Hand-over note after the visit to the rehabilitation group

They run their own clinics with their own technicians and pay for every repair themselves. They want a lower limb rehabilitation exoskeleton on a wheeled stand, with powered hips and knees, for patients who can't yet carry themselves. With their sister groups we can count on 100 machines a year. The price aim is 45,000 euros.

**Patients**
- Up to 100 kg, 155 to 190 cm. Thighs 390 to 480 mm, knee to ankle 330 to 420 mm, hips 330 to 420 mm wide. One therapist sets these without tools.
- If the legs give way, the machine holds the full 1,000 N. It must also lift the feet 80 mm clear of the floor.
- Patients rest sitting, and support their forearms, without leaving the machine.

**Walking**
- Up to 20 gait cycles a minute, with the pelvis free to rise and fall.
- At least 45 N m sustained at each hip and knee.
- Hip from 20° back to 85° forward; knee from straight to 95° when sitting.
- It must measure the patient's own effort and yield to it.

**Where it works**
- Indoors on smooth floors, wiped down with disinfectant.
- Doors are 1,100 mm clear. The parking bay is 1,250 mm long. Storage allows 1,800 mm of height at any setting.
- One person pushes it, so they ask for 90 kg at most.
- Four hours of use on a charge.
- IEC 60601-1 applies. After a power failure, staff must still be able to let the patient down.

**Repairs**
- A technician should change a joint's electronics on the ward within half an hour, with ordinary hand tools.
- They want few kinds of spares on the shelf.

The designer's answer:

**What a limp patient asks of the machine**

The harness carries 1,000 N with the patient's hips 505 mm ahead of the lift's rods: 505 N m. I also assume a 200 N sideways push at the sole. On the longest leg, 485 + 425 + 125 = 1,035 mm, that is 207 N m at the hip. At 20 cycles a minute a swing lasts about 1.2 s, and a knee that bends 60° and returns peaks at π × 60 / 1.2 = 157°/s.

**1. Hold the patient from behind.** An overhead gantry must clear a 1,900 mm patient, and the limit is 1,800. So a carriage on a low portal reaches forward to the hips. The front castors pivot 799 mm ahead of the rods and trail by 38, so their wheels still stand 256 mm ahead of the patient's hips. The rails are 40 × 65 × 1.5 steel tube, with 794 mm clear between them, and the feet walk there. They are screwed to the cross member, so a damaged one can be replaced.

**2. A lift that stays where it stops.** A ball screw would run back under load and need a brake. A Tr20 × 4 screw locks itself. Two plain bearing blocks, 130 mm long, run on 25 mm rods. From the patient each takes about 253 N m, or 2.5 kN at each end over some 100 mm, against a rating of 15 kN. Ball bushes would carry this on a few balls at their ends. At a friction of 0.1 the blocks add 1 kN to roughly 1.5 kN of patient and carriage. I size for 4,000 N: 4,000 × 0.004 / (2π × 0.35) = 7.3 N m, from a 10 N m gear motor. The stroke is 450 mm. An 8 mm key winds the screw down without power.

**3. A pelvis that moves with the gait.** Each leg hangs on a slider with 40 mm of sprung travel. Plain sleeves on pins would tilt and stick, since the hip lies 340 mm ahead of them. A size 20 profile rail with two carriages 80 mm apart takes the moment instead, and the pins only guide the springs. I estimate 360 N m for a drop into the harness: 360 / 0.08 = 4.5 kN on each carriage, against 27.8 kN static. Four springs of 8.5 N/mm sink 1,000 / 34 = 29 mm under the patient. The waist slides on beams from both sliders, so it follows the hips at any width.

**4. One drive, four times.** A stiff gear drive can't yield, and its friction hides the patient's effort. I put a spring between gear and link, with an encoder on each side of it.
- Motor and strain wave gear: 0.75 × 100 × 0.7 = 52 N m, peak 126, at 2,900 / 100 × 6 = 174°/s. A straight leg held level needs an estimated 88 N m, so only for a short time.
- Near the end of a charge the battery gives 18 V. A winding for the nominal 21.6 V would then reach only 174 × 18 / 21.6 = 145°/s, short of the 157, so the motors are wound for 18 V. At 0.05 N m an ampere they take 0.75 / 0.05 = 15 A, and 1.8 / 0.05 = 36 A at their peak, and the servo boards are laid out for both. All four at their peak could draw 144 A from a nearly empty battery, which gives 120, so the controller holds each leg to 60 A.
- Spring: 740 N m/rad turns 4° at 52 N m. A stop at 10° meets it at 129 N m, just past the drive's peak. I estimate 430 MPa in the leaves at 52 N m, so 1,042 at 126: more than the roughly 900 that tempered 42CrMo4 bears. They need a harder temper, or the drive a lower peak, before release.
- A one-piece spring 13.5 mm thick with 1.2 mm slots means wire erosion. Nine laser-cut leaves of 1.5 mm do the same work, and the price aim decides for them.
- A crossed roller bearing, 60 × 90 × 13, takes the side moment in one row. Two ball bearings would need a wide spread, and a deeper pod.
- The pod frame is 7075. I estimate over 300 MPa at its ribs under the side push, which is more than 6061 bears.

Only the ring with the end stops differs from joint to joint, so one set of spares serves nearly the whole drive.

**5. Legs that fit without tools.** A 28 × 2.5 tube in 7075 slides in an acetal liner, held by an index pin every 10 mm and a lever clasp. Through the index holes about 820 mm³ of section modulus is left: 126,000 / 820 = 154 MPa at the drive's peak. A handwheel moves both hips by 60 mm in 15 turns. The ankle has no motor, whose mass at the leg's end would load hip and knee. Two polyurethane springs centre it within 20° each way.

**6. Sitting, leaning, hanging.** Padded leg loops hang on a 10 mm aluminium bar, screwed to ribs on the back plate; the backpack's shell carries none of it. The folding seat's arm is 35 × 35 × 2 tube in S355. With the patient on the cushion's front edge it sees 1,000 × (513 − 143) / 2,750 = 135 MPa at the stay's lugs. Each armrest tube, 35 × 2, takes half the patient's weight, at worst 419 mm out: 500 × 419 / 1,620 = 129 MPa.

**7. Power and the way in for repairs.** A 21.6 V, 23.1 Ah battery sits in the backpack with the controller. A cable with supply and bus runs to each hip, and a thinner one from there to the knee, clipped at each pod; the lift's cable hangs in a loop inside the column. The stop button opens the drive supply, and a resistor then damps the legs as they sink. Each servo board lies under a snap-on cover with its plugs facing out, on four screws.

**Making 100 a year**
- Base and uprights: S235 tube, sawn, drilled, welded, coated.
- Bars, carriage plate, back plate: 6061 plate, laser-cut, then drilled and tapped.
- Blocks and sliders: milled 6061. Highly loaded leg links: 7075.
- Drive housings, hubs and rings: turned, with through threads where possible.
- Column and box: folded or rolled 5052 sheet.
- Injection moulded: joint discs, pod covers and corner covers only. These need draft, and slides for the pod covers' vents.
- Foamed or pressed in moulds: seat cushion, back pad, forearm troughs and rubber soles.
- Other covers, shells and cuffs: printed PA12, which needs no moulds.
- Bought: castors, lead screws with nuts, profile rails, bearings, reducers, motors, battery, screen, buckles.

**Order of assembly**
1. Weld and coat the base; fit rails, castors, corner covers and uprights.
2. Fit the lower bar and lift rods.
3. Build the carriage aside. Its cross rods pass through the loose blocks and align them before these are screwed down. Lower it on to the rods and close the portal with the top bar.
4. Fit lift motor, switches, columns, seat and controls.
5. Build the drives and pods, join the legs, and hang them on the hip arms.
6. Fit armrests, backpack and harness; test the stop circuit.

For service, the pod covers snap off and the backpack's rear shell comes away for the battery. The screws between each slider and its rail carriages need a long driver, which passes beside the hip arm.

**Check against the brief**
- 1,000 N in the harness: to be tested, still and with a drop.
- Body sizes: met. Thigh 385 to 485, calf 325 to 425, hips 316 to 436 mm, all set by hand.
- Feet clear by 80 mm: not shown yet for the loaded stand. The hip reaches 1,176 mm; the longest leg needs 1,039 and the floats may sink 40, which leaves 97. Rods, uprights and rails may take 17 of that by bending; how much they do take must be worked out.
- Pelvis free to move: not shown. It has 40 mm in all, but can rise only 1 mm for each 34 N in the harness. With the full 1,000 N in the harness about 11 mm of it is left downward. The travel that a step needs must be settled, and springs and stops matched to it.
- 20 cycles a minute: met by calculation down to 18 V, 174°/s against 157. The bare 157 × 100 / 6 = 2,617 rpm would leave no margin on an estimated swing; the motors keep 2,900. To be tested near the end of a charge, and so is whether the servo boards stay cool enough under their covers at 15 A.
- 45 N m sustained: met by calculation, 52, if the motors keep their rating without a fan; the heat in their windings is still to be worked out.
- Hip travel: met forward, to be tested backward. The joint allows 30° back and 110° forward, but a straight leg meets the cross member at 27° when it is set short and at about 21° when it is set longest, and the armrest at about 96°. The controller must respect both. The longest leg has only about 1° between the 20° asked for and the cross member. Whether the monitor named below can let it swing that far and still stop it in time must be checked; if not, the stand needs more room behind the feet.
- Knee 95° when sitting: met, 110°. With the hip not flexed, the heel of a bent knee meets the folded seat, so in each step the controller must flex the hip before the knee bends far. This stays open: the clinics must be asked whether such a step will do; if not, the seat must fold further back, and the stand behind it must make room too. In any case a monitor apart from the controller must open the drive supply before a heel reaches seat or cross member, or a thigh the armrest; its trip angles are to be tested. Two things must be worked out first: how it reads a joint whose servo board fails, since all the joint's encoders report through that board, and how far a leg runs on while the supply opens and after. At 157°/s a joint turns 1.6° in 10 ms. The model that follows still lacks this monitor, and can't be released without it.
- Effort measured, yielding drive: spring and encoders provide it; control to be tested.
- Rest and forearm support: provided; comfort to be tested.
- Door: met, 912 mm with castors trailing, about 1,056 with them turned outward.
- Bay: met, about 1,135 mm with the castors turned outward and the hand grips pushed in.
- Height: met, 1,619 mm fully raised.
- 90 kg: missed. I estimate 103 kg; the steel stand and rods are the place to save. Their tubes and rods weigh under 20 kg in all, so lighter ones won't save the whole 13; the clinics must be asked whether 103 kg will do for one person to push.
- Four hours: to be tested. 499 Wh allows 125 W on average.
- Lowering without power: provided, by the key, 4 mm a turn. The screw needs less than the 7.3 N m of lifting, or 37 N on the key's 200 mm arm; the drag of the motor, which turns along, must be added and tested.
- Half-hour board change: to be tested.
- Disinfectant: missed. Harness and straps are plain fabric, which can't be wiped clean; they need a sealed surface, as does any pad of open foam. The rest is to be tested.
- IEC 60601-1: missed until that monitor guards the legs' travel; the rest to be tested.
- Few spares: met for the drives, which are alike but for their stop rings.
- Price: not costed; that must be done against the 45,000 euros before release. The leaf springs, common drive, printed covers and few moulds serve it.

design.py (build123d, millimetres) builds the pieces and their assembly, and ends with product, the parts list, where each made piece names the folder of its shop programs. Its other words: bodies: what moves as one, the first standing still; joins: how the copies of a body hold; joints: a tree, each at 0 in the pose drawn; stops: copies that meet at the end of a range; loops: pins that close a linkage; couples: gears, screws, belts and cables; rolls: how it runs on the floor; springs: their two ends; cables: drawn only; order: each copy with the way it comes from, and how far; show: about six seconds of the product at work; along: threaded on before the wire is fixed; bends: pressed aside as the other moves; carries: the load of its use; yearly: how many are made in a year; spec: the ratings, loads, sizes and flows of such a product; drives: what moves each axis; tools: tool points with their payload. Part 1 of 6:

FILE: design.py
"""Gait trainer: two powered legs with series elastic hips and knees, on a wheeled stand with an electric lift.

x points to the rear, y to the patient's right, z up. A leg's pieces have their own frame: the origin is the joint's
axis on the face of its disc, Y runs up the leg, Z outward along the axis, and X to the rear on the left leg.
"""
import math
from collections import defaultdict
from contextlib import contextmanager
from functools import cache

from build123d import *


# ---- base
RAIL_Y, RAIL_Z, RAIL_W, RAIL_H, RAIL_WALL, RAIL_R = 417, 182.5, 40, 65, 1.5, 4
RAIL_FRONT, RAIL_REAR, RAIL_CAP = -848, 164, 32
RAIL_TOP, RAIL_BOTTOM = RAIL_Z + RAIL_H / 2, RAIL_Z - RAIL_H / 2
RAIL_SCREWS = [(x, z) for x in (-70, 70) for z in (-11, 11)]
CROSS_W, END_PLATE_T, PAD_T, FLANGE_T = 60, 6, 15, 12
CROSS_HALF = RAIL_Y - RAIL_W / 2 - END_PLATE_T
PAD_TOP = RAIL_TOP + PAD_T
CORNER_SIDE, CORNER_WALL, CORNER_DRAFT, CORNER_LOW = 23, 2.5, 1.2, -35
CASTOR_X, CASTOR_TRAIL, CASTOR_SPACER_T, CASTOR_PLATE_T, WHEEL_D, WHEEL_HALF = (-799, 114), 38, 4, 12, 100, 39
CASTOR_TOP = RAIL_BOTTOM - CASTOR_SPACER_T - CASTOR_PLATE_T
AXLE = (CASTOR_TRAIL, WHEEL_D / 2 - CASTOR_TOP)

# ---- portal and lift
UPRIGHT_Y, UPRIGHT_W, UPRIGHT_D, UPRIGHT_WALL, UPRIGHT_R, UPRIGHT_TOP = 304, 60, 40, 1.5, 5, 1398
UPRIGHT_FOOT = PAD_TOP + FLANGE_T
FLANGE_SCREWS = [(x, y) for x in (-16, 16) for y in (-44, 44)]
BAR_Z, BAR_HALF, BAR_H, BAR_T = (546, 1368), 334, 50, 20
BAR_REAR = -UPRIGHT_D / 2
BAR_FRONT = BAR_REAR - BAR_T
BAR_SQUARE = [(y, z) for y in (-15, 15) for z in (-15, 15)]
BAR_SCREWS = [(s * UPRIGHT_Y + y, z) for s in (-1, 1) for y, z in BAR_SQUARE]
TRIM_SCREWS, PANEL_SCREWS = [(y, 0) for y in (-319, -96, 96, 319)], [(y, 0) for y in (-172, -96, 96, 172)]
ROD_Y, ROD_D, ROD_BORE, HOLDER_H, HOLDER_PITCH, BUFFER_D, BUFFER_H = 232, 25, 17, 24, 26, 36, 26
ROD_LEAD_IN = (0.45, 2)  # off the radius, and along the rod
HOLDER_SCREWS = [(s * ROD_Y + y, 0) for s in (-1, 1) for y in (-HOLDER_PITCH, HOLDER_PITCH)]
LIFT_RANGE, LIFT_X, LIFT_LEAD, BRACKET_TOP, BRACKET_LIP = (-150, 300), 10, 4, 64, 14
LIFT_FORCE, LIFT_PEAK, LIFT_SPEED = 4000, 5500, 10  # 7.3 and 10 N m on a screw of 35 %, at 150 rpm
BRACKET_SCREWS = [(y, z) for y in (-10, 10) for z in (-11, 11)]
GEARBOX_SCREWS, GEARBOX_H = [(LIFT_X + x, y) for x in (-14, 14) for y in (-18, 18)], 60
FRONT_COLUMN, FRONT_COLUMN_HALF, FRONT_COLUMN_T, NOTCH_TOP = (-82, -50), 50, 3, 707
REAR_COLUMN, REAR_COLUMN_HALF, REAR_COLUMN_T, REAR_COLUMN_R, REAR_COLUMN_Z = (-17, 50), 52, 1.5, 20, (574, 1323)
REAR_COLUMN_SCREWS = [(x, BRACKET_TOP - BRACKET_LIP / 2) for x in (-9, 22)]
COLUMN_BLOCK_Y, COLUMN_BLOCK_DROP, COLUMN_BLOCK_H, COLUMN_SCREWS = 39, 12, 32, [(-61, -9), (-61, 9)]
SWITCH_Z, SWITCH_SET, SWITCH_SCREWS = (741, 877, 1253), 4, [(10, -9), (10, 9)]  # they see the nut block 4 before its stops, and 14 above a raised seat
SEAT_SWITCH_AT, CRANK_HEX, KEY_CLIPS = (-36, 400), 8, [(10, -50), (10, 50)]
BOX_HALF, BOX_Z, BOX_REAR, BOX_T, BOX_COLLAR_T, PANEL_T = 208, (382, 571), 95, 1.2, 2, 2
BOX_SCREWS = [(y, z) for y in (-195, 195) for z in (411, 505)]
DRIVER_AT, DRIVER_SCREWS = (-120, 450), [(y, z) for y in (-40, 40) for z in (-25, 25)]

# ---- push handles, screen and button box
HANDLE_D, HANDLE_WALL, HANDLE_R, HANDLE_X, HANDLE_FOOT, HANDLE_Z, HANDLE_REAR, HANDLE_END = 30, 1.5, 45, 36, (984, 1036), 1090, 182, 102
HANDLE_SCREWS = [(0, 1000), (0, 1021)]
GRIP_D, GRIP_L = 38, 145
MOUNT_Z, MOUNT_X, MOUNT_SCREWS = 1298, 68, [(y, z) for y in (-20, 20) for z in (-12, 12)]
SCREEN_AT, SCREEN_TILT, SCREEN_W, SCREEN_L, SCREEN_T = (101, 1378), 46, 140, 204, 25
SCREEN_SCREWS, MOUNT_PLATE = [(x, y) for x in (-37.5, 37.5) for y in (-25, 25)], (46, 34)
BUTTON_BOX_Z, BUTTON_BOX_X, BUTTON_Z, BUTTON_BOX_SCREWS = (1223, 1358, 1389), 56, (1258, 1294, 1329), [(0, 1233), (0, 1348)]
UPRIGHT_CABLE_Z, CHEEK_CABLE, GROMMET_HOLE = (497, 1252), (-26, 481), 12

# ---- seat, from its pivot; the arm's own frame has the arm hanging along -z
SEAT_PIVOT, SEAT_LEAN, SEAT_R, SEAT_D = (-64, 685), 7, 363, 300
SEAT_ARM_W, SEAT_ARM_T, SEAT_ARM_R, SEAT_ARM_L, SPIDER_T, PAN_T = 35, 2, 3, 480, 8, 12
SEAT_ARM_HALF = SEAT_ARM_W / 2
SEAT_ARM_SCREWS = [(0, -SEAT_R + z) for z in (-70, 70)]
PAN_SCREWS = [(-110, -SEAT_R + 12), (110, -SEAT_R + 12), (0, -SEAT_R - 105), (0, -SEAT_R + 105)]
SEAT_BLOCK_SCREWS = [(-61, 10), (-61, 30)]
STAY_EYE, STAY_FOOT, STAY_TUBE_L, STAY_STOP, STAY_BAR_START = (27, -143), (-55, 262), 245, 232, 20
STAY_LUG_Y, STAY_LUG_T = 10.5, 4
SEAT_BUFFER, SEAT_BUFFER_Z = (20, 24, 10), PAD_TOP + 7  # across, long, and its stud
STAY_D, STAY_W, STAY_WALL, STAY_R = 20, 25, 2, 3
STAY_FOOT_SCREWS, EARTH_STUD = [(x, y) for x in (-18, 16) for y in (-24, 24)], [(8, 0)]


def stay_top(angle):
    """Where the stay's upper pin is, with the seat's arm so far from plumb."""
    (x, z), a = STAY_EYE, math.radians(angle)
    return SEAT_PIVOT[0] + x * math.cos(a) + z * math.sin(a), SEAT_PIVOT[1] - x * math.sin(a) + z * math.cos(a)


STAY_L = math.dist(STAY_FOOT, stay_top(SEAT_LEAN))
STAY_STROKE = math.dist(STAY_FOOT, stay_top(90)) - STAY_L
STAY_LEAN = math.degrees(math.asin((stay_top(SEAT_LEAN)[0] - STAY_FOOT[0]) / STAY_L))
STAY_LOCK = round(STAY_BAR_START + STAY_STROKE - 3.2, 1)  # the pin goes under the raised bar
SEAT_BUFFER_X = round(SEAT_PIVOT[0] + SEAT_ARM_HALF / math.cos(math.radians(SEAT_LEAN)) - (SEAT_PIVOT[1] - SEAT_BUFFER_Z) * math.tan(math.radians(SEAT_LEAN)) + SEAT_BUFFER[1] + 0.2, 1)

# ---- carriage, from its middle height
CARRIAGE_Z, CARRIAGE_HALF, CARRIAGE_H, PLATE_REAR, PLATE_T = 922, 357, 140, -26, 15
PLATE_FRONT = PLATE_REAR - PLATE_T
BUSH_Z, BUSH_SCREWS = -3, [(y, z) for y in (-27, 27) for z in (-50, 50)]  # long bearing block 25
NUT_BLOCK_H, NUT_BLOCK_SCREWS = 70, [(y, z) for y in (-20, 20) for z in (-10, 22)]
CROSS_ROD_X, CROSS_ROD_Z, END_BLOCK_T, BLOCK_FRONT = -100, 49, 30, -128
END_BLOCK_Y = CARRIAGE_HALF - END_BLOCK_T / 2
END_REAR_SCREWS, END_FRONT_SCREWS = [(0, -59), (0, 59)], [(0, -24), (0, 24)]
STEADY_Y, STEADY_T, STEADY_SCREWS, STEADY_GROOVE = 88, 24, [(y, z) for y in (-6, 6) for z in (-24, 24)], (8.3, 9)
WIDTH_TRAVEL, WIDTH_LEAD, HANDWHEEL_D = 60, 4, 100
FLOAT_Y, FLOAT_TRAVEL, FLOAT_HALF, WIDTH_BLOCK_HALF, WIDTH_BLOCK_REAR = 242, 40, 49, 40, 24
FLOAT_BACK, FLOAT_FRONT, FLOAT_PLATE_T = -45, -85, 14  # from the cross rods
FLOAT_BAR_Z, FLOAT_BAR_H, FLOAT_PIN_D, FLOAT_PIN_BORE, FLOAT_SLEEVE_BORE, SEAT_RING_T = 89, 24, 16, 12, 16.5, 5
FLOAT_PINS, FLOAT_BAR_SCREWS = [(-66, -26), (-66, 26)], [(-41, 0), (41, 0)]
SLIDER_TOP = FLOAT_BAR_Z - FLOAT_BAR_H / 2 - SEAT_RING_T
SLIDER_BOTTOM, SLIDER_REAR = -16, FLOAT_BACK - 1
SPRING_OD, SPRING_WIRE, SPRING_COILS, SPRING_FITTED, SPRING_FREE = 30, 3.6, 11, 102, 112  # 8.5 N/mm: the four just carry legs and backpack, and sink 29 under 1000 N more
GUIDE_W, GUIDE_H, GUIDE_Z, GUIDE_SCREWS = 20, 17.5, (-100, 100), [(0, z) for z in (-90, -30, 30, 90)]  # profile rail 20, in a channel of the width block
RUNNER_W, RUNNER_H, RUNNER_L, RUNNER_BLOCK, RUNNER_SCREWS = 44, 30, 77.5, 50.5, [(y, z) for y in (-16, 16) for z in (-18, 18)]  # its carriages
RUNNER_Z, TAIL_T, TAIL_RIB = (-19, 61), 4.5, 6.5  # two on each slider: a drop into the harness, 360 N m, puts 4.5 kN on each
GUIDE_X, GUIDE_SPINE = SLIDER_REAR + RUNNER_H, 12  # the rail's seat, and the metal behind it
BEAM_X, BEAM_Z, BEAM_T, BEAM_H, BEAM_END = -65, 28, 15, 50, 72  # each slider's beam reaches in to the waist, and slides in a post when the width is set
POST_Y, POST_L, POST_WALL, POST_LINER_T, CHEEK_T, POST_PIN = 73, 50, 6, 2.5, 12, (8, 30)
WAIST_X, WAIST_Z = CROSS_ROD_X + BEAM_X, CARRIAGE_Z + BEAM_Z
WIDTH_NUT, WIDTH_NUT_SCREWS, LIFT_NUT = (-8, 30), [(-17, 0), (17, 0)], (-34, 36)  # each nut's ends, from its flange

# ---- armrests
ARM_Y, ARM_Z, ARM_D, ARM_WALL, ARM_X, ARM_PEG = 319, 970, 35, 2, (-562, -183), 25
SOCKET_X, SOCKET_SCREWS = -243, [(105, z) for z in (-31, 0, 31)]
SOCKET_DOWELS = [(105, -15.5), (105, 15.5)]
GRIP_TUBE_X, GRIP_CORNER, GRIP_BEND, GRIP_R, GRIP_RISE = -480, -755, 70, 55, 202
TROUGH_PLAN = [(86, 0), (80, 32), (60, 56), (30, 65), (0, 66), (-30, 65), (-60, 56), (-80, 32)]
TROUGH_X, TROUGH_BLOCK_L, TROUGH_SEAT, TROUGH_SCREWS = -590, 144, 23, [(-38, 0), (8, 0)]
TROUGH_R, TROUGH_T, TROUGH_PAN_T = 89, 11, 2

# ---- backpack
BACK_X, BACK_T, PACK_FACE, PACK_WALL, PAD_Z = -300, 6, -341, 2, 1150
BACK_SCREWS = [(s * (POST_Y + CHEEK_T / 2), WAIST_Z + z) for s in (-1, 1) for z in (-24, 24)]
PACK_ROWS = [(-339, 122, 985, 1300), (-306, 125, 985, 1304), (-270, 122, 987, 1299), (-240, 111, 992, 1281), (-223, 90, 1002, 1254), (-217, 70, 1016, 1232)]  # x, half width, bottom, top
PACK_FRONT_SCREWS, BELT_SCREWS = [(y, z) for y in (-55, 55) for z in (1135, 1234)], [(-55, 972), (55, 972)]
PACK_REAR_SCREWS, PACK_CLIP = [(y, z) for y in (-84, 84) for z in (1012, 1128)], (97, 997)
BACK_RIB_Y, BACK_RIB_Z, BACK_RIB_TIP, BACK_RIB_SCREWS, BACK_LUG_H = (86, 101), (900, 1060, 1260), 11, (912, 992, 1105, 1205), 20  # it tapers from the second height to its tip
BELT_BAR_T, BELT_BAR_Z, BELT_BAR_SCREWS, BELT_WASHER = 10, (944, 984), (954, 974), (22, 3)
EAR_AT, EAR_TURN, EAR_BEND_R, EAR_TILT, EAR_BRIDGE, EAR_SLOT = (108, 41.5, 985), 18, 35, 60, 10, 7.5  # the bend's y, then the bridge's place along the ear and its height
BATTERY, BATTERY_Z = (70, 134, 114), 1068  # 42 cells 18650
BATTERY_SCREWS = [(y, BATTERY_Z + z) for y in (-81, 81) for z in (-18, 18)]
SHELF_T, SHELF_SCREWS, BATTERY_PAD_T, BATTERY_GAP = 2, [(-30, 999), (30, 999)], 3, 2
MODULE_AT, MODULE_SCREWS = [(-44, 1184), (44, 1184)], [(y, z) for y in (-30, 30) for z in (-32, 32)]
STOP_AT, PACK_SIDE_X, PACK_SIDE_Y, POWER_Z, CHARGE_Z = (-281, 1290), -290, 123, 1204, 1165

# ---- harness and straps
WEBBING_W, WEBBING_T, BUCKLE_L, LADDER_L, BUCKLE_BAR = 50, 1.5, 70, 36, (5, 4)
PLY, WEBBING_RISE = WEBBING_T + 0.2, BUCKLE_BAR[1] + WEBBING_T + 0.5  # from one layer of webbing to the next, lying flat and round a buckle's bar
BELT_Z, BELT_T, BELT_FRONT, BELT_HALF, BELT_R, BELT_REAR_R = (931, 1014), 3, -530, 123, 80, 50
BELT_REAR, BELT_OUT = PACK_FACE - WEBBING_T - BELT_T / 2, (BELT_T + WEBBING_T) / 2
WEBBING_X, WEBBING_Y, WEBBING_TAIL = BELT_FRONT - BELT_OUT, BELT_HALF + BELT_OUT, -398  # drawn tight, at a girth of 740; the two tails let it out to 1100
BELT_BAR_X, LUMBAR_PAD = PACK_ROWS[0][0] + 0.5, (140, 78, 10)  # the bar lies behind the backpack's face
LOOP_W, LOOP_PLY, LOOP_PAD_W, LOOP_PAD_T = 38, WEBBING_T + 0.7, 70, 10  # a padded loop round each thigh's root
LOOP_CORNERS, LOOP_BUCKLE_AT = [(100, -78, 100), (192, -197, 35), (100, -238, 60), (6.3, -150, 90)], 72  # from its bridge; the buckle lies so far beyond the first
STRAP_AT, STRAP_TURN, STRAP_W, STRAP_T, STRAP_SCREWS = (-353, 96.5), 22, 48, 3, [(0, 1038), (0, 1250)]
STRAP_BOW, STRAP_KNEE, STRAP_BUCKLE_AT = (-174, 1170), (-105, 1028), 42  # the buckle lies between bow and knee, so far from the knee
STRAP_BOW_R, PATCH_W, PATCH_TURN = 190, 32, 9  # the patch follows the bow for so many degrees
CUFF_STRAP_W, THIGH_STRAP_Y, SHIN_STRAP_Y = 45, -163, -88
TOE_STRAP_W, TOE_STRAP_X, TOE_LUGS, ANKLE_STRAP_W, ANKLE_STRAP_RISE, HEEL_EYES = 20, -108, (-141, -33.5), 12, 25, (103, -84, 23, 14)

# ---- legs
HIP, LEG_LEAN = (-505, 218, 876), 4
THIGH, CALF, CALF_LEAST, LEG_TRAVEL, INDEX_PITCH = 385, 335, 325, 100, 10
HIP_RANGE, KNEE_RANGE, ANKLE_RANGE = (-30, 110), (0, 110), (-20, 20)
POD_R, POD_END, POD_TAIL, SEAM, POD_WALL = 60, -245, 45, 80, 2.5
POD_INSIDE, POD_ROUND, POD_BEVEL, CROWN_Y, CROWN_R, CROWN_Z = 37, 24, 117, -22, 49, 136
POD_CABLES, POD_SNAPS, POD_DRAFT = (-28, -184), (-62, -203), 0.7
DISC_R, DISC_H, DISC_TOP, TONGUE_HALF = 53, 28, 58.5, 22
DISC_SCREWS = [(29, 0), (0, 29), (-29, 0), (0, -29), (0, 42)]
HANGER_SCREWS, HIP_ARM_TIP, HIP_ARM_Z, HIP_ARM_T = [(x, y) for x in (-15, 15) for y in (77, 95)], (70, 102), 20, 20
HANGER_HALF, HANGER_WALL, HANGER_PLAY = 29, 6.5, 0.03  # a closed box round the arm's tip
FLANGE_D, FLANGE_RIM, FLANGE_NECK = 100.6, 19.5, 25.3  # the output flange, the top of its rim, and half the neck that fills the disc's mouth
HIP_ARM_ROOT, HIP_ARM_STEP, HIP_ARM_SCREWS = CROSS_ROD_X + FLOAT_FRONT - HIP[0], 24, [(64, 0), (94, 0)]
TENON_T, TENON_L, HIP_ARM_DOWEL = 16, 4, [(44, 0)]
CRANK_UNDER, CRANK_TOP, SOCKET_D, SOCKET_DEPTH = 69, 83, 36, 20
TUBE_D, TUBE_WALL, TUBE_L, TUBE_END, COLLAR_H, KEY_Y, INDEX_Y = 28, 2.5, 235, -303, 15, -212, -224
COLLAR_D, COLLAR_SCREW_Y, CLASP_H, COLLAR_LUG = 42, 25.5, 13, 9
BLOCK_HALF, BLOCK_TOP, BLOCK_END, NOSE_END, LINER_D, LINER_L = 24, -132, -240, -268, 32, 100
BLOCK_SCREWS = [(x, y) for x in (-18, 18) for y in (-165, -198)]
PAD_SCREWS, ARM_MOUNT_Y = [(x, y) for x in (-12, 12) for y in (-153, -178)], -142
ARM_MOUNT_SCREW, ARM_MOUNT_TIE = [(ARM_MOUNT_Y, 93)], [(ARM_MOUNT_Y, 50)]  # the second lies behind the thigh arm's bend, and comes through the tube block
THIGH_CUFF_X, THIGH_CUFF_Z, THIGH_CUFF_R, THIGH_CUFF_FACE, THIGH_CUFF_SEAT = 95, -50, 120.5, 83.5, 87  # the screws' heads lie 2 under its face
THIGH_CUFF_WALL, THIGH_CUFF_BAND, THIGH_SLOT = 4.5, 10.5, (48, 5)  # a thick band across its back takes the strap's pull at the drive's peak
THIGH_CUFF_SCREWS = [(ARM_MOUNT_Y + y, z) for y in (-10, 10) for z in (-13, 13)]
SHIN_HINGE, SHIN_LATCH, SHIN_SWING, SHIN_STOP = (-74, 80), (-77, 52), 90, (12.5, -50)  # the stop pin by its radius and angle from the hinge
SHIN_BAR_Z, SHIN_BAR_T, SHIN_ARM_Y, SHIN_ARM_T, SHIN_ARM_X, SHIN_CUFF_Z = (48, 72), 8, -83, 10, -96, -62
SHIN_ARM_W, SHIN_TRAVEL, CARRIER_HALF, CARRIER_WALLS, CARRIER_PLAY = 11, 15, (16, 19), (6, 3.5), 0.1  # the cuff slides so far each way; its carrier's walls in front and behind
SHIN_BAR_TOP, SHIN_ARM_STOP, SHIN_ARM_END = SHIN_ARM_Y - SHIN_ARM_T / 2 - 0.2, SHIN_CUFF_Z + CARRIER_HALF[1] + SHIN_TRAVEL, SHIN_CUFF_Z - CARRIER_HALF[1] - SHIN_TRAVEL
CARRIER_X = (SHIN_ARM_X - SHIN_ARM_W / 2 - CARRIER_WALLS[0], SHIN_ARM_X + SHIN_ARM_W / 2 + CARRIER_WALLS[1])
CARRIER_SCREWS, SHIN_CUFF_SEAT, KNOB_STUD = [(SHIN_ARM_Y + y, z) for y in (-10.5, 10.5) for z in (-12, 12)], -81, 8
ANKLE_TONGUE, ANKLE_HEEL, ANKLE_DROP, STRUT_HALF, STRUT_Z, STRUT_FOOT = 14, 16.5, 8, 17, (-18, 21), (-103, -5.5)
ANKLE_FLOOR = -round(ANKLE_DROP * math.cos(math.radians(ANKLE_RANGE[1])) + ANKLE_HEEL * math.sin(math.radians(ANKLE_RANGE[1])), 1)
FOOT_WINDOWS, ANKLE_SPRINGS, ANKLE_SPRING_D, ANKLE_SPRING_L = [(-90, -46), (-24, 25)], [(-6.5, 0), (6.5, 0)], 10, 20
ANKLE_SPRING_SEAT = 0.4 - ANKLE_DROP - ANKLE_SPRING_L  # each is squeezed 0.4; at the end of the range they give 5 N m
FOOT_PAYLOAD = 6.5  # kg: a leg of 16, as it counts at the foot
FOOT_T, SOLE_T, STRUT_SCREWS = 8, 14, [(-10, 0), (10, 0)]
FOOT_OUTLINE = [(-173, -148, 52), (105, -131, 45), (105, -38, 40), (24, -36, 5), (24, 15, 5), (-24, 15, 5), (-24, -34, 6), (-173, -28, 52)]
TRAY_SCREWS, FOOT_SENSORS, FOOT_LEAD_X = [(-145, -88), (-35, -88), (85, -85)], [(-124, -88), (62, -85)], 28
SENSOR, PUCK, PUCK_BOSS, TREAD_DEPTH = (20, 1), (50, 3), (18, 1.5), 4
SOLE_PAD_D, SOLE_WELL_D, SOLE_PAD_PROUD, SOLE_WEB, SOLE_PRELOAD = 52, 64, 1.5, 2.2, 0.2  # heel and toe stand on pads that hang in thin webs, so their whole load goes through the sensors
STRUT_CLIP = (-60, 3, 270)

# ---- the drive in each pod, as heights along its axis
RATIO, MOTOR_TORQUE, MOTOR_PEAK, MOTOR_RPM, EFFICIENCY = 100, 0.75, 1.8, 2900, 0.7  # 0.05 N m an ampere; the servo board gives 36 A
PLATE_Z, LEAF_Z, LEAF_T, LEAVES, LEAF_D, LEAF_FREE, LEAF_HEX = 3, 12, 1.5, 9, 90, 73, 16
LEAF_SLOT, LEAF_ARM, LEAF_START, LEAF_EYES = 1.2, 6.3, 13.5, ((1.5, 3), (1.2, 2.5))  # the pack gives 740 N m a radian, and has 430 MPa at 52 N m
LEAF_GRIP, HEX_SHORT, SPRING_WASHER = 0.03, 0.3, (21, 8.4, 4)  # the leaves are tight on the hexagon, which ends inside the pack: the washer clamps them
WIND_UP, WEB_TOP = 10, 37  # at so many degrees, 129 N m, the hub's web meets the flats of the spring's shaft
HUB_Z, SEAL_Z, BEARING_Z, BEARING = LEAF_Z + LEAVES * LEAF_T, 33, 40, (60, 90, 13)
BEARING_TOP, CLAMP_GAP, CLAMP_SPIGOT, CLAMP_BORE = BEARING_Z + BEARING[2], 0.1, 3, 42
RING_Z, READER_Z, SPLINE_Z, FRAME_Z, FRAME_T, STATOR_Z = 56, 59.8, 83, 99, 8, 107.5
FLEX_Z, FRAME_TOP = SPLINE_Z - 21.8, FRAME_Z + FRAME_T
CAN_END, CAN_TOP, HOUSING_WAIST, READER_LEAD_Z = 124.5, 131, (90, 56, 80), 58
GREASE_SEAL, GREASE_SEAT = (70.6, 39.5, 1), (71, 0.8)
SLIP = 0.02  # an outer ring is a slip fit, set in retaining compound
SPINE_HALF, RIB_W, RIB_TOP, RIB_Y = 41, 6, FRAME_Z + 20, (-172, -30)
LUG_D, LUG_Z, LUG_END, STOP_MARGIN = (91.4, 100.4), 20, 50, 2  # the tongue meets a lug 2 degrees past each end of the range
LEG_CABLE, CABLE, FOOT_CABLE, CLIP_WALL, CLIP_T = 9, 7, 4, 1.2, 2.4
CLIPS = {LEG_CABLE: ("Large cable clip", 11.5), CABLE: ("Cable clip", 11.5), FOOT_CABLE: ("Small cable clip", 10)}  # nylon P-clips, and how far each one's screw is from its cable
CLIP_IN, CLIP_OUT = (-46, 102, 45), (-208, 93, 241)  # where a cable lies on the side of a rib and of the tube block, and the way to its clip's screw
BOARD, BOARD_T, BOARD_CORNER, BOARD_Y, SPACER_H = (64, 92), 1.6, 3, -108, 5
BOARD_PLUGS = {"in": (-11, -46), "out": (11, -46), "reader": (-16, 40.5), "motor": (0, 33), "encoder": (16, 40.5), "thermistor": (-12, -14.5), "bus in": (-14, -23), "bus out": (-1, -23)}
BOARD_SCREWS = [(x, y) for x in (-27.5, 27.5) for y in (-41.5, 41.5)]


def polar(r, angle):
    return r * math.cos(math.radians(angle)), r * math.sin(math.radians(angle))


def circle(d, count, start=0):
    return [polar(d / 2, start + 360 * k / count) for k in range(count)]


def shifted(pattern, a=0, b=0):
    return [(p + a, q + b) for p, q in pattern]


LEAF_SCREWS, CLAMP_SCREWS, READER_SCREWS = circle(80, 6), circle(52, 12, 15), circle(76, 3, 15)
SEAL_SCREWS = [polar(49, angle) for angle in (0, 70, 110, 180, 220, 258, 282, 320)]  # clear of the lugs of all four joints
CLIP_IN_SCREW, CLIP_OUT_SCREW, STRUT_CLIP_SCREW = (shifted([polar(CLIPS[d][1], angle)], y, z) for d, (y, z, angle) in ((CABLE, CLIP_IN), (CABLE, CLIP_OUT), (FOOT_CABLE, STRUT_CLIP)))
FOOT_CLIP_OUT = (*shifted([polar(-CLIPS[FOOT_CABLE][1], CLIP_OUT[2])], *CLIP_OUT_SCREW[0])[0], CLIP_OUT[2])
SHIN_DOWEL = shifted([polar(*SHIN_STOP)], *SHIN_HINGE)[0]
FLEX_SCREWS, FLEX_DOWELS, SPLINE_SCREWS = circle(30, 8), circle(30, 4, 22.5), circle(75, 12)  # strain wave cup set, size 25
FRAME_SCREWS, FRAME_DOWELS, CAN_SCREWS, ENCODER_SCREWS = circle(95, 6), circle(95, 2, 30), circle(81, 4, 45), circle(30, 2)
LIFT_NUT_SCREWS = circle(41, 4, 45)

# ---- metric screws: pitch, clearance hole, counterbore, key
METRIC = {2.5: (0.45, 2.9, 5, 2), 3: (0.5, 3.4, 6.2, 2.5), 4: (0.7, 4.5, 8, 3), 5: (0.8, 5.5, 10, 4), 6: (1, 6.6, 11, 5), 8: (1.25, 9, 14, 6), 12: (1.75, 13, 20, 10)}
RIVET_NUTS = {4: (6, 10), 6: (9, 14)}  # hole and length
BALL_BEARINGS = {"6802": (15, 17.9, 24, 5), "6805": (25, 28.8, 37, 7), "6002": (15, 20.4, 32, 9), "6901": (12, 15.8, 24, 6)}


# ---------------------------------------------------------------- features, for use inside a BuildPart
CUT, KEEP = Mode.SUBTRACT, Mode.INTERSECT
WAYS = {"+x": (1, 0, 0), "-x": (-1, 0, 0), "+y": (0, 1, 0), "-y": (0, -1, 0), "+z": (0, 0, 1), "-z": (0, 0, -1)}
ON_FLOOR, HANGING = (Align.CENTER, Align.CENTER, Align.MIN), (Align.CENTER, Align.CENTER, Align.MAX)
MIDDLE = [(0, 0)]


def across(axis, at):
    """The sketch plane across an axis. Points on it are (y, z) across x, (x, z) across y and (x, y) across z."""
    return {"x": Plane.YZ.offset(at), "y": Plane.XZ.offset(-at), "z": Plane.XY.offset(at)}[axis]


def spots(way, at, pattern):
    """The places of a pattern on the face at `at` that looks along `way`, each with its z out of the face."""
    return [Plane(across(way[1], at).from_local_coords(p), z_dir=WAYS[way]).location for p in pattern]


def corners(points, closed=True):
    """The lines and arcs through corners (a, b) or (a, b, radius)."""
    flat, runs = [Vector(p[0], p[1]) for p in points], []
    for k, (p, given) in enumerate(zip(flat, points)):
        if len(given) < 3:
            runs.append([p])
            continue
        back, on = (flat[k - 1] - p).normalized(), (flat[(k + 1) % len(flat)] - p).normalized()
        half = math.acos(back.dot(on)) / 2
        reach = given[2] / math.tan(half)
        runs.append([p + back * reach, p + (back + on).normalized() * (given[2] / math.sin(half) - given[2]), p + on * reach])
    edges = []
    for run, following in zip(runs, runs[1:] + [runs[0] if closed else None]):
        if len(run) == 3:
            edges.append(Edge.make_three_point_arc(*run))
        if following and (following[0] - run[-1]).length > 1e-6:
            edges.append(Edge.make_line(run[-1], following[0]))
    return Wire(edges)


def outline(points):
    face = Face(corners(points))
    return face if face.normal_at().Z > 0 else -face


def both_sides(half):
    """A whole outline from its half at positive a."""
    return half + [(-p[0], *p[1:]) for p in reversed(half) if p[0]]


def both_ends(half):
    """A whole outline from its half at positive b."""
    return half + [(p[0], -p[1], *p[2:]) for p in reversed(half) if p[1]]


def oblong(a0, a1, b0, b1, r=0):
    return [(a, b, r) if r else (a, b) for a, b in ((a0, b0), (a1, b0), (a1, b1), (a0, b1))]


def prism(axis, start, end, points, mode=Mode.ADD):
    extrude(across(axis, start) * outline(points), amount=end - start, dir=WAYS["+" + axis], mode=mode)


def block(x0, x1, y0, y1, z0, z1, mode=Mode.ADD):
    with Locations(((x0 + x1) / 2, (y0 + y1) / 2, (z0 + z1) / 2)):
        Box(abs(x1 - x0), abs(y1 - y0), abs(z1 - z0), mode=mode)


def rounds(axis, start, end, d, pattern=MIDDLE, mode=Mode.ADD):
    with Locations(*spots("+" + axis, start, pattern)):
        Cylinder(d / 2, end - start, align=ON_FLOOR, mode=mode)


def turned(profile, axis="z", mode=Mode.ADD):
    """A body of revolution from corners (diameter, place along the axis)."""
    plane = {"z": Plane.XZ, "y": Plane.XY, "x": Plane.YX}[axis]
    revolve(plane * outline([(p[0] / 2, *p[1:]) for p in profile]), Axis((0, 0, 0), WAYS["+" + axis]), mode=mode)


def holes(way, at, pattern, d, depth):
    with Locations(*spots(way, at, pattern)):
        Cylinder(d / 2, depth, align=HANGING, mode=CUT)


def lead_in(way, at, pattern, d, size=0.5):
    with Locations(*spots(way, at, pattern)):
        Cone(d / 2, d / 2 + size, size, align=HANGING, mode=CUT)


def seats(way, at, pattern, d, depth):
    """Bores that something fits into."""
    holes(way, at, pattern, d, depth)
    lead_in(way, at, pattern, d)


def dowel_holes(way, at, pattern, d, depth):
    """Blind, and ending in the drill's point."""
    holes(way, at, pattern, d, depth)
    with Locations(*[place * Pos(0, 0, -depth) for place in spots(way, at, pattern)]):
        Cone(0, d / 2, 0.3 * d, align=HANGING, mode=CUT)


def tapped(way, at, pattern, m, depth, blind=True):
    """A thread at its major diameter; a blind one has its core hole drilled on for the tap."""
    pitch = METRIC[m][0]
    holes(way, at, pattern, m, depth)
    if blind:
        holes(way, at, pattern, round(m - pitch, 2), depth + 2 * pitch)


def clear(way, at, pattern, m, depth, bore=0.0, sunk=False):
    """Clearance holes for a screw, counterbored so deep, or countersunk."""
    holes(way, at, pattern, METRIC[m][1], depth)
    if bore:
        holes(way, at, pattern, METRIC[m][2], bore)
    if sunk:
        lead_in(way, at, pattern, m, 0.62 * m)


def slot(axis, start, end, a, b, width, mode=CUT):
    """A slot with round ends about the points a and b."""
    with BuildSketch(across(axis, start)) as shape:
        SlotCenterPoint(((a[0] + b[0]) / 2, (a[1] + b[1]) / 2), b, width)
    extrude(shape.sketch, amount=end - start, dir=WAYS["+" + axis], mode=mode)


def beside(path, by):
    """A line of corners with radii that runs so far to the left of another."""
    row, last = [], len(path) - 1
    for k, p in enumerate(path):
        come = (Vector(*path[max(k, 1)][:2]) - Vector(*path[max(k, 1) - 1][:2])).normalized()
        go = (Vector(*path[min(k, last - 1) + 1][:2]) - Vector(*path[min(k, last - 1)][:2])).normalized()
        q = Vector(*p[:2]) + Vector(-(come + go).Y, (come + go).X) * (by / (1 + come.dot(go)))
        row.append((q.X, q.Y, p[2] - math.copysign(by, by * come.cross(go).Z)) if len(p) > 2 else (q.X, q.Y))
    return row


def band(axis, start, end, path, t):
    """A strip t thick, bent along a middle line of corners with radii."""
    prism(axis, start, end, beside(path, t / 2) + beside(path, -t / 2)[::-1])


def box_tube(axis, start, end, a, b, wall, r):
    prism(axis, start, end, oblong(-a / 2, a / 2, -b / 2, b / 2, r))
    prism(axis, start, end, oblong(wall - a / 2, a / 2 - wall, wall - b / 2, b / 2 - wall, r - wall), CUT)


def bent_tube(points, r, d, wall):
    with BuildLine() as line:
        FilletPolyline(*points, radius=r)
    path = line.wire()
    with BuildSketch(Plane(points[0], z_dir=Vector(points[1]) - Vector(points[0]))) as ring:
        Circle(d / 2)
        Circle(d / 2 - wall, mode=CUT)
    sweep(ring.sketch, path)


def sleeve(outside, inside, length):
    with BuildPart() as p:
        with BuildSketch():
            Circle(outside / 2)
            Circle(inside / 2, mode=CUT)
        extrude(amount=length)
    return p.part


def guide_rod(axis, start, end, d, bore):
    """Hollow ground shaft, with a lead-in at each end."""
    off, along = ROD_LEAD_IN
    turned([(bore, start), (d - 2 * off, start), (d, start + along), (d, end - along), (d - 2 * off, end), (bore, end)], axis)


def other_hand(part, about):
    with BuildPart() as p:
        add(part)
        mirror(about=about, mode=Mode.REPLACE)
    return p.part


# ---------------------------------------------------------------- base
def make_rail():
    with BuildPart() as p:
        box_tube("x", RAIL_FRONT, RAIL_REAR, RAIL_W, RAIL_H, RAIL_WALL, RAIL_R)
        clear("-y", -RAIL_W / 2, RAIL_SCREWS, 8, RAIL_WALL)
    return p.part


def make_rail_insert():
    """The tapped bar inside a rail"""
    with BuildPart() as p:
        block(-85, 85, 0, 12, -22.5, 22.5)
        prism("y", 0, 12, oblong(-56, 56, -13, 13, 8), CUT)
        tapped("-y", 0, RAIL_SCREWS, 8, 12, blind=False)
    return p.part


def make_cross_member():
    with BuildPart() as p:
        box_tube("y", -CROSS_HALF, CROSS_HALF, CROSS_W, RAIL_H, RAIL_WALL, RAIL_R)
        holes("-z", -RAIL_H / 2, MIDDLE, 6, RAIL_WALL)  # a drain
    return p.part


def make_end_plate():
    with BuildPart() as p:
        prism("y", -END_PLATE_T / 2, END_PLATE_T / 2, both_sides([(30, -RAIL_H / 2, 3), (46, -22, 6), (86, -22, 5), (86, 22, 5), (46, 22, 6), (30, RAIL_H / 2, 3)]))
        prism("y", -END_PLATE_T / 2, END_PLATE_T / 2, oblong(-25, 25, -26, 26, 8), CUT)
        clear("+y", END_PLATE_T / 2, RAIL_SCREWS, 8, END_PLATE_T)
    return p.part


def make_upright_pad():
    with BuildPart() as p:
        prism("z", 0, PAD_T, oblong(-29, 29, -53, 53, 4))  # its welds lie on the corners of the cross member
        for x, y in ((19, 33), (7, 43)):
            prism("z", 0, PAD_T, oblong(-x, x, -y, y, 6), CUT)  # to save weight
        tapped("+z", PAD_T, FLANGE_SCREWS, 8, PAD_T, blind=False)
    return p.part


def make_stay_pad():
    with BuildPart() as p:
        prism("z", 0, PAD_T, oblong(-45, 26, -35, 35, 4))
        prism("z", 0, PAD_T, oblong(-35, 15, -15, 15, 8), CUT)
        tapped("+z", PAD_T, STAY_FOOT_SCREWS, 6, PAD_T, blind=False)
    return p.part


def make_stay_rib():
    with BuildPart() as p:
        prism("x", -CROSS_W / 2 - END_PLATE_T, -CROSS_W / 2, [(-35, -60, 4), (35, -60, 4), (35, 0), (-35, 0)])
    return p.part


def make_castor_spacer():
    with BuildPart() as p:
        prism("z", 0, CASTOR_SPACER_T, oblong(-40, 40, -14, 14, 3))
        clear("+z", CASTOR_SPACER_T, MIDDLE, 12, CASTOR_SPACER_T)
    return p.part


def make_castor_plate():
    with BuildPart() as p:
        prism("z", 0, CASTOR_PLATE_T, oblong(-45, 45, -30, 30, 5))
        holes("+z", CASTOR_PLATE_T, [(-24, 0), (24, 0)], 24, CASTOR_PLATE_T)  # for plug welds to the spacer
        tapped("+z", CASTOR_PLATE_T, MIDDLE, 12, CASTOR_PLATE_T, blind=False)
    return p.part


def plug(axis, a, b, wall, r):
    """The hollow spigot of a cap, bonded in its tube"""
    a, b = a / 2 - wall - 0.3, b / 2 - wall - 0.3
    prism(axis, -16, 0, oblong(-a, a, -b, b, r - wall + 1))
    prism(axis, -16, 0, oblong(2.5 - a, a - 2.5, 2.5 - b, b - 2.5, 2), CUT)


def rail_cap(nose):
    with BuildPart() as p:
        prism("y", -RAIL_W / 2, RAIL_W / 2, [(0, -RAIL_H / 2), (RAIL_CAP, -RAIL_H / 2, 5), (RAIL_CAP, RAIL_H / 2, nose), (0, RAIL_H / 2)])
        fillet([e for e in p.edges() if abs(e.center().Y) > RAIL_W / 2 - 0.1 and e.center().X > 0.1], RAIL_R)
        plug("x", RAIL_W, RAIL_H, RAIL_WALL, RAIL_R)
        prism("y", -15.5, 15.5, [(0, -28), (RAIL_CAP - 4, -28), (RAIL_CAP - 4, 28, max(nose - 4, 2)), (0, 28)], CUT)
    return p.part


def make_front_cap():
    return rail_cap(30)


def make_rear_cap():
    return rail_cap(6)


def corner_skin(wall=0.0):
    """A tee over rail and cross member, with a collar round the upright's pad."""
    def tee(z, bulge, inset):
        side, leg, ends = CORNER_SIDE - inset, 33 - inset, 132 - inset + 1.1 * wall
        return across("z", z) * outline(both_sides([(ends, side), (ends, -side), (116 - 0.4 * wall, -side - bulge), (leg + bulge, -side - bulge, 45 - bulge + inset), (leg + bulge, -95), (leg, -112 - wall)]))

    def collar(z, inset):
        return across("z", z) * outline(oblong(inset - 33.2, 33.2 - inset, pad_y - 57 + inset, pad_y + 57 - inset, 7 - inset))

    pad_y, top = UPRIGHT_Y - RAIL_Y, RAIL_H / 2
    with BuildPart() as p:
        loft([tee(CORNER_LOW - wall, 18, wall - CORNER_DRAFT), tee(21 - 0.4 * wall, 18, wall - 0.3), tee(top + CORNER_WALL - wall, 0.5, wall)], ruled=True)
        loft([collar(top - wall, wall), collar(top + PAD_T - wall, wall + 0.3)], ruled=True)
    return p.part


def corner_room():
    """All that lies in and under a corner cover."""
    top = RAIL_H / 2
    with BuildPart() as p:
        add(corner_skin(CORNER_WALL))
        prism("x", -200, 200, [(90, -90), (90, CORNER_LOW), (0, CORNER_LOW), (-2, -24), (-110, -24), (-111, top), (-250, top), (-250, -90)])
    return p.part

def make_corner_cover():
    """It sits over the joint of rail and cross member; the upright's flange traps its collar."""
    pad_y = UPRIGHT_Y - RAIL_Y
    with BuildPart() as p:
        add(corner_skin())
        add(corner_room(), mode=CUT)
        fillet([e for e in p.edges() if (e.center() - Vector(0, CORNER_SIDE, RAIL_H / 2 + CORNER_WALL)).length < 0.1], RAIL_R)
        prism("z", RAIL_H / 2 + 5, 60, oblong(-29.5, 29.5, pad_y - 53.5, pad_y + 53.5, 4), CUT)
    return p.part


# ---------------------------------------------------------------- portal
def make_upright():
    front, foot = -UPRIGHT_D / 2, UPRIGHT_FOOT
    with BuildPart() as p:
        box_tube("z", 0, UPRIGHT_TOP - foot, UPRIGHT_D, UPRIGHT_W, UPRIGHT_WALL, UPRIGHT_R)
        for z in BAR_Z:  # all for rivet nuts, but for the two grommet holes
            seats("-x", front, shifted(BAR_SQUARE, 0, z - foot), RIVET_NUTS[6][0], UPRIGHT_WALL)
        seats("+x", -front, shifted(HANDLE_SCREWS, 0, -foot), RIVET_NUTS[6][0], UPRIGHT_WALL)
        seats("+x", -front, shifted(MOUNT_SCREWS, 0, MOUNT_Z - foot) + shifted(BUTTON_BOX_SCREWS, 0, -foot), RIVET_NUTS[4][0], UPRIGHT_WALL)
        holes("-x", front, [(0, UPRIGHT_CABLE_Z[0] - foot)], GROMMET_HOLE, UPRIGHT_WALL)
        holes("+x", -front, [(0, UPRIGHT_CABLE_Z[1] - foot)], GROMMET_HOLE, UPRIGHT_WALL)
    return p.part


def make_upright_flange():
    with BuildPart() as p:
        prism("z", 0, FLANGE_T, oblong(-33, 33, -57, 57, 7))
        prism("z", 0, FLANGE_T, oblong(-17.5, 17.5, -27.5, 27.5, 6), CUT)
        clear("+z", FLANGE_T, FLANGE_SCREWS, 8, FLANGE_T, bore=6)
    return p.part


def make_upright_cap():
    with BuildPart() as p:
        prism("z", 0, 5, oblong(-UPRIGHT_D / 2, UPRIGHT_D / 2, -UPRIGHT_W / 2, UPRIGHT_W / 2, UPRIGHT_R))
        fillet(p.edges().group_by(Axis.Z)[-1], 3.5)
        plug("z", UPRIGHT_D, UPRIGHT_W, UPRIGHT_WALL, UPRIGHT_R)
        block(-20, 20, -30, 30, -16, -10, CUT)  # short, to clear the top bar's screws
    return p.part


def make_cross_bar():
    """The top bar and the lower bar are alike."""
    with BuildPart() as p:
        prism("x", BAR_FRONT, BAR_REAR, oblong(-BAR_HALF, BAR_HALF, -BAR_H / 2, BAR_H / 2, 6))
        for s in (-1, 1):  # windows behind trim and panel
            for y0, y1 in ((52, 86), (106, 162)):
                prism("x", BAR_FRONT, BAR_REAR, oblong(s * y0, s * y1, -11.5, 11.5, 9), CUT)
        clear("-x", BAR_FRONT, BAR_SCREWS + HOLDER_SCREWS, 6, BAR_T, bore=10)
        clear("-x", BAR_FRONT, BRACKET_SCREWS, 8, BAR_T, bore=10)
        holes("-x", BAR_FRONT, [(-UPRIGHT_Y, 0), (UPRIGHT_Y, 0)], 5, BAR_T)
        tapped("-x", BAR_FRONT, sorted({*TRIM_SCREWS, *PANEL_SCREWS}), 4, 10)
        tapped("-x", BAR_FRONT, [(y, -COLUMN_BLOCK_DROP) for y in (-COLUMN_BLOCK_Y, COLUMN_BLOCK_Y)], 6, BAR_T, blind=False)
    return p.part


def make_top_trim():
    half = BAR_H / 2
    with BuildPart() as p:
        prism("x", BAR_FRONT - 4, BAR_FRONT, both_sides([(48, 5, 2), (48, -half), (BAR_HALF, -half, 6), (BAR_HALF, half, 6)]))
        clear("-x", BAR_FRONT - 4, TRIM_SCREWS, 4, 4, sunk=True)
    return p.part


def make_rod_holder():
    with BuildPart() as p:
        prism("z", -HOLDER_H / 2, HOLDER_H / 2, both_ends([(BAR_REAR, 35), (-8, 35, 2), (-8, 20, 6), (8, 20, 8), (20, 8, 8)]))
        seats("+z", HOLDER_H / 2, MIDDLE, ROD_D + 0.02, HOLDER_H)
        lead_in("-z", -HOLDER_H / 2, MIDDLE, ROD_D + 0.02)
        tapped("-x", BAR_REAR, [(-HOLDER_PITCH, 0), (HOLDER_PITCH, 0)], 6, 14, blind=False)
        tapped("+x", 20, MIDDLE, 6, 12, blind=False)
    return p.part


def make_lift_rod():
    with BuildPart() as p:
        guide_rod("z", 0, BAR_Z[1] - BAR_Z[0] + HOLDER_H, ROD_D, ROD_BORE)
    return p.part


def make_rod_buffer():
    bore = ROD_D - 0.1
    with BuildPart() as p:
        turned([(bore + 1, 0), (BUFFER_D - 1, 0), (BUFFER_D, 0.5), (BUFFER_D, BUFFER_H - 0.5), (BUFFER_D - 1, BUFFER_H), (bore + 1, BUFFER_H), (bore, BUFFER_H - 0.5), (bore, 0.5)])
    return p.part


def make_lift_bracket():
    """It carries an end of the lift screw, and its lip the rear column"""
    low, half, rear = -BAR_H / 2, REAR_COLUMN_HALF - REAR_COLUMN_T, REAR_COLUMN[1] - REAR_COLUMN_T - 0.5
    with BuildPart() as p:
        prism("z", low, BRACKET_TOP, both_ends([(BAR_REAR, 25), (33, 25, 6)]))
        prism("z", BRACKET_TOP - BRACKET_LIP, BRACKET_TOP, both_ends([(BAR_REAR, half), (rear, half, REAR_COLUMN_R)]))
        block(6, 33, -25, 25, -7, 38, CUT)
        holes("-z", low, [(LIFT_X, 0)], 22, BRACKET_TOP - low)
        seats("-z", low, [(LIFT_X, 0)], 32 + SLIP, 9)
        seats("+z", BRACKET_TOP, [(LIFT_X, 0)], 28.5, 8)
        holes("+z", BRACKET_TOP, [(6, -38), (6, 38)], 13, BRACKET_LIP)
        tapped("-z", low, GEARBOX_SCREWS, 5, 11)
        tapped("-x", BAR_REAR, BRACKET_SCREWS, 8, 12)
        for way, y in (("+y", half), ("-y", -half)):
            tapped(way, y, REAR_COLUMN_SCREWS, 4, 8)
    return p.part


def make_column_block():
    front, side = FRONT_COLUMN[0] + FRONT_COLUMN_T + 0.5, FRONT_COLUMN_HALF - FRONT_COLUMN_T
    with BuildPart() as p:
        prism("z", -COLUMN_BLOCK_H / 2, COLUMN_BLOCK_H / 2, [(BAR_FRONT, 31), (BAR_FRONT, side), (front, side, 5), (front, 31)])
        clear("-x", front, [(COLUMN_BLOCK_Y, 0)], 6, BAR_FRONT - front, bore=8.5)
        tapped("+y", side, COLUMN_SCREWS, 5, 12)
    return p.part


FRONT_COLUMN_PATH = both_ends([(FRONT_COLUMN[1], FRONT_COLUMN_HALF - FRONT_COLUMN_T / 2), (FRONT_COLUMN[0] + FRONT_COLUMN_T / 2, FRONT_COLUMN_HALF - FRONT_COLUMN_T / 2, 5.5)])
REAR_COLUMN_PATH = both_ends([(REAR_COLUMN[0], REAR_COLUMN_HALF - REAR_COLUMN_T / 2), (REAR_COLUMN[1] - REAR_COLUMN_T / 2, REAR_COLUMN_HALF - REAR_COLUMN_T / 2, REAR_COLUMN_R)])
FRONT_COLUMN_SCREWS = shifted(COLUMN_SCREWS, 0, BAR_Z[0] - COLUMN_BLOCK_DROP) + shifted(SEAT_BLOCK_SCREWS, 0, NOTCH_TOP)
COLUMN_CAP_SCREWS = shifted(COLUMN_SCREWS[:1], 0, BAR_Z[1] - COLUMN_BLOCK_DROP)
REAR_COLUMN_HOLES = [(x, bar + way * z) for bar, way in zip(BAR_Z, (1, -1)) for x, z in REAR_COLUMN_SCREWS]


def make_front_column():
    low = BAR_Z[0] - COLUMN_BLOCK_DROP - COLUMN_BLOCK_H / 2
    with BuildPart() as p:
        band("z", low, BAR_Z[1] - 1, FRONT_COLUMN_PATH, FRONT_COLUMN_T)
        prism("x", FRONT_COLUMN[0], FRONT_COLUMN[0] + FRONT_COLUMN_T, both_sides([(33, low), (33, NOTCH_TOP, 6)]), CUT)
        clear("+y", FRONT_COLUMN_HALF, FRONT_COLUMN_SCREWS + COLUMN_CAP_SCREWS, 5, 2 * FRONT_COLUMN_HALF)
    return p.part


def make_rear_column():
    with BuildPart() as p:
        band("z", *REAR_COLUMN_Z, REAR_COLUMN_PATH, REAR_COLUMN_T)
        clear("+y", REAR_COLUMN_HALF, REAR_COLUMN_HOLES, 4, 2 * REAR_COLUMN_HALF)
        for x, z in (q for at in SWITCH_Z for q in shifted(SWITCH_SCREWS, 0, at)):  # the limit switches are set in these
            slot("y", -REAR_COLUMN_HALF, REAR_COLUMN_T - REAR_COLUMN_HALF, (x, z - SWITCH_SET), (x, z + SWITCH_SET), METRIC[3][1])
    return p.part


def make_column_cap():
    rear, front = BAR_FRONT - 4.3, FRONT_COLUMN[0] - 4
    with BuildPart() as p:
        prism("y", -60, 60, [(rear, -44), (front, -44), (front, 11, 18), (rear, 11)])
        fillet([e for e in p.edges() if abs(e.center().Y) > 59 and e.center().Z > -43 and e.center().X < rear - 0.1], 4)
        prism("y", -FRONT_COLUMN_HALF, FRONT_COLUMN_HALF, [(rear, -44), (front + 3.5, -44), (front + 3.5, 0.5), (front + 7, 0.5), (front + 7, 4.5), (rear, 4.5)], CUT)
        for way, y in (("+y", 60), ("-y", -60)):
            clear(way, y, shifted(COLUMN_CAP_SCREWS, 0, -BAR_Z[1]), 5, 10, bore=4)
    return p.part


def make_top_cover():
    def plan(inset):
        return both_ends([(BAR_REAR, half), (25 - inset, half), (25 - inset, 59 - inset, 3 + inset), (57 - inset, 59 - inset, 24 - inset)])

    half, top = UPRIGHT_Y - UPRIGHT_W / 2 - 0.5, BAR_H / 2
    with BuildPart() as p:
        prism("z", -44, top + 4, plan(0))
        prism("z", -44, top + 1, plan(3), CUT)
        rounds("z", top, top + 1, 9, GEARBOX_SCREWS[::3])
        clear("+z", top + 4, GEARBOX_SCREWS[::3], 5, 4, sunk=True)
        holes("+z", top + 4, [(LIFT_X, 0)], CRANK_HEX + 3, 4)  # for the key that lowers the lift by hand
    return p.part


def make_box_panel():
    with BuildPart() as p:
        prism("x", BAR_FRONT - PANEL_T, BAR_FRONT, both_sides([(BOX_HALF, BOX_Z[0], 2), (BOX_HALF, BOX_Z[1], 2), (48, BOX_Z[1]), (48, BAR_Z[0] - 29, 2)]))
        clear("-x", BAR_FRONT - PANEL_T, shifted(PANEL_SCREWS, 0, BAR_Z[0]), 4, PANEL_T)
        clear("-x", BAR_FRONT - PANEL_T, BOX_SCREWS + shifted(DRIVER_SCREWS, *DRIVER_AT) + shifted(SWITCH_SCREWS, *SEAT_SWITCH_AT), 3, PANEL_T)
        holes("-x", BAR_FRONT - PANEL_T, shifted([(10, 0)], *SEAT_SWITCH_AT), 5, PANEL_T)  # for the seat switch's lead
    return p.part


BOX_PATH = [(BAR_FRONT, BOX_Z[0] + BOX_T / 2), (BOX_REAR, BOX_Z[0] + BOX_T / 2, 28), (BOX_REAR, BOX_Z[1] - 26, 12), (BOX_REAR - 17, BOX_Z[1] - BOX_T / 2, 12), (BAR_REAR + 0.5, BOX_Z[1] - BOX_T / 2)]


def round_column(gap, front=BAR_REAR + 0.5):
    return both_ends([(front, REAR_COLUMN_HALF + gap), (REAR_COLUMN[1] + gap, REAR_COLUMN_HALF + gap, REAR_COLUMN_R + 2 + gap)])


BOX_COLLAR_PATH = round_column(1 + BOX_COLLAR_T / 2)


def make_rear_box():
    with BuildPart() as p:
        band("y", BOX_T - BOX_HALF, BOX_HALF - BOX_T, BOX_PATH, BOX_T)
        prism("z", BOX_Z[1] - 4, BOX_Z[1], round_column(1, BAR_FRONT), CUT)
        clear("-z", BOX_Z[0], shifted(KEY_CLIPS, CLIPS[LEG_CABLE][1]), 4, BOX_T)
    return p.part


def make_box_collar():
    with BuildPart() as p:
        band("z", BOX_Z[1], BOX_Z[1] + 21, BOX_COLLAR_PATH, BOX_COLLAR_T)
    return p.part


def cheek_path(side):
    return [(BAR_FRONT + BOX_T / 2, side * (BOX_HALF - 22)), (BAR_FRONT + BOX_T / 2, side * (BOX_HALF - BOX_T / 2), 2), (BOX_REAR, side * (BOX_HALF - BOX_T / 2))]


def box_cheek(side):
    """An end of the rear box, with a flange for the panel's screws. It is notched for the lower bar and its rod holder, and has a hole for the cable."""
    low, top, under = BOX_Z[0] + BOX_T / 2, BOX_Z[1] - BOX_T / 2, BAR_Z[0] - BAR_H / 2 - 0.5
    with BuildPart() as p:
        band("z", low, top, cheek_path(side), BOX_T)
        prism("y", -BOX_HALF, BOX_HALF, [(BAR_FRONT, low + 2), (BAR_FRONT + 6, low + 2), (BAR_FRONT + 6, low), *BOX_PATH[1:], (BAR_REAR + 0.5, under), (BAR_FRONT, under)], KEEP)
        block(BAR_FRONT, -1, -BOX_HALF, BOX_HALF, BAR_Z[0] - HOLDER_H / 2 - 1, BAR_Z[0] + HOLDER_H / 2 + 1, CUT)
        holes("+y", BOX_HALF, [CHEEK_CABLE], GROMMET_HOLE, 2 * BOX_HALF)
        holes("-x", BAR_FRONT, BOX_SCREWS, 2.3, BOX_T)
    return p.part


def make_left_box_cheek():
    return box_cheek(-1)


def make_right_box_cheek():
    return box_cheek(1)


# ---------------------------------------------------------------- push handles, screen, button box
def handle_path(side):
    reach, rise = HANDLE_REAR - HANDLE_X, HANDLE_Z - HANDLE_FOOT[1]
    return [(0, 0, 0), (0, 0, rise), (reach, 0, rise), (reach, side * (HANDLE_END - UPRIGHT_Y), rise)]


def push_handle(side):
    with BuildPart() as p:
        bent_tube(handle_path(side), HANDLE_R, HANDLE_D, HANDLE_WALL)
    return p.part


def make_left_push_handle():
    return push_handle(-1)


def make_right_push_handle():
    return push_handle(1)


def make_handle_foot():
    back, low = UPRIGHT_D / 2 - HANDLE_X, HANDLE_FOOT[0] - HANDLE_FOOT[1]
    with BuildPart() as p:
        prism("z", low, 0, both_ends([(back, 21), (back + 5, 21), (back + 14, 16, 12), (16, 16, 8)]))
        rounds("z", 0, 6, HANDLE_D - 2 * HANDLE_WALL - 0.4)
        clear("+x", 16, shifted(HANDLE_SCREWS, 0, -HANDLE_FOOT[1]), 6, 16 - back, bore=12)
    return p.part


def make_grip():
    return sleeve(GRIP_D, HANDLE_D - 1, GRIP_L)


def make_screen_case():
    a, b = SCREEN_L / 2, SCREEN_W / 2
    with BuildPart() as p:
        prism("z", 0, SCREEN_T, oblong(-a, a, -b, b, 14))
        fillet(p.edges().group_by(Axis.Z)[0], 7)
        fillet(p.edges().group_by(Axis.Z)[-1], 2)
        loft([across("z", z) * outline(oblong(-x, x, -y, y, 8)) for z, x, y in ((0, 64, 52), (-3, 57, 45))])  # a raised panel round the mount's plate
        prism("z", -3, 0, oblong(-MOUNT_PLATE[0] - 0.5, MOUNT_PLATE[0] + 0.5, -MOUNT_PLATE[1] - 0.5, MOUNT_PLATE[1] + 0.5, 6.5), CUT)
        prism("z", 4, SCREEN_T, oblong(5 - a, a - 5, 5 - b, b - 5, 9), CUT)
        prism("x", -a, 0, oblong(-40, 40, 13, 40, 6), CUT)  # the rim is open at the tablet's sockets and keys
        prism("y", -b, b, oblong(-35, 35, 13, 40, 6), CUT)
        clear("-z", 0, SCREEN_SCREWS, 4, 4)
    return p.part
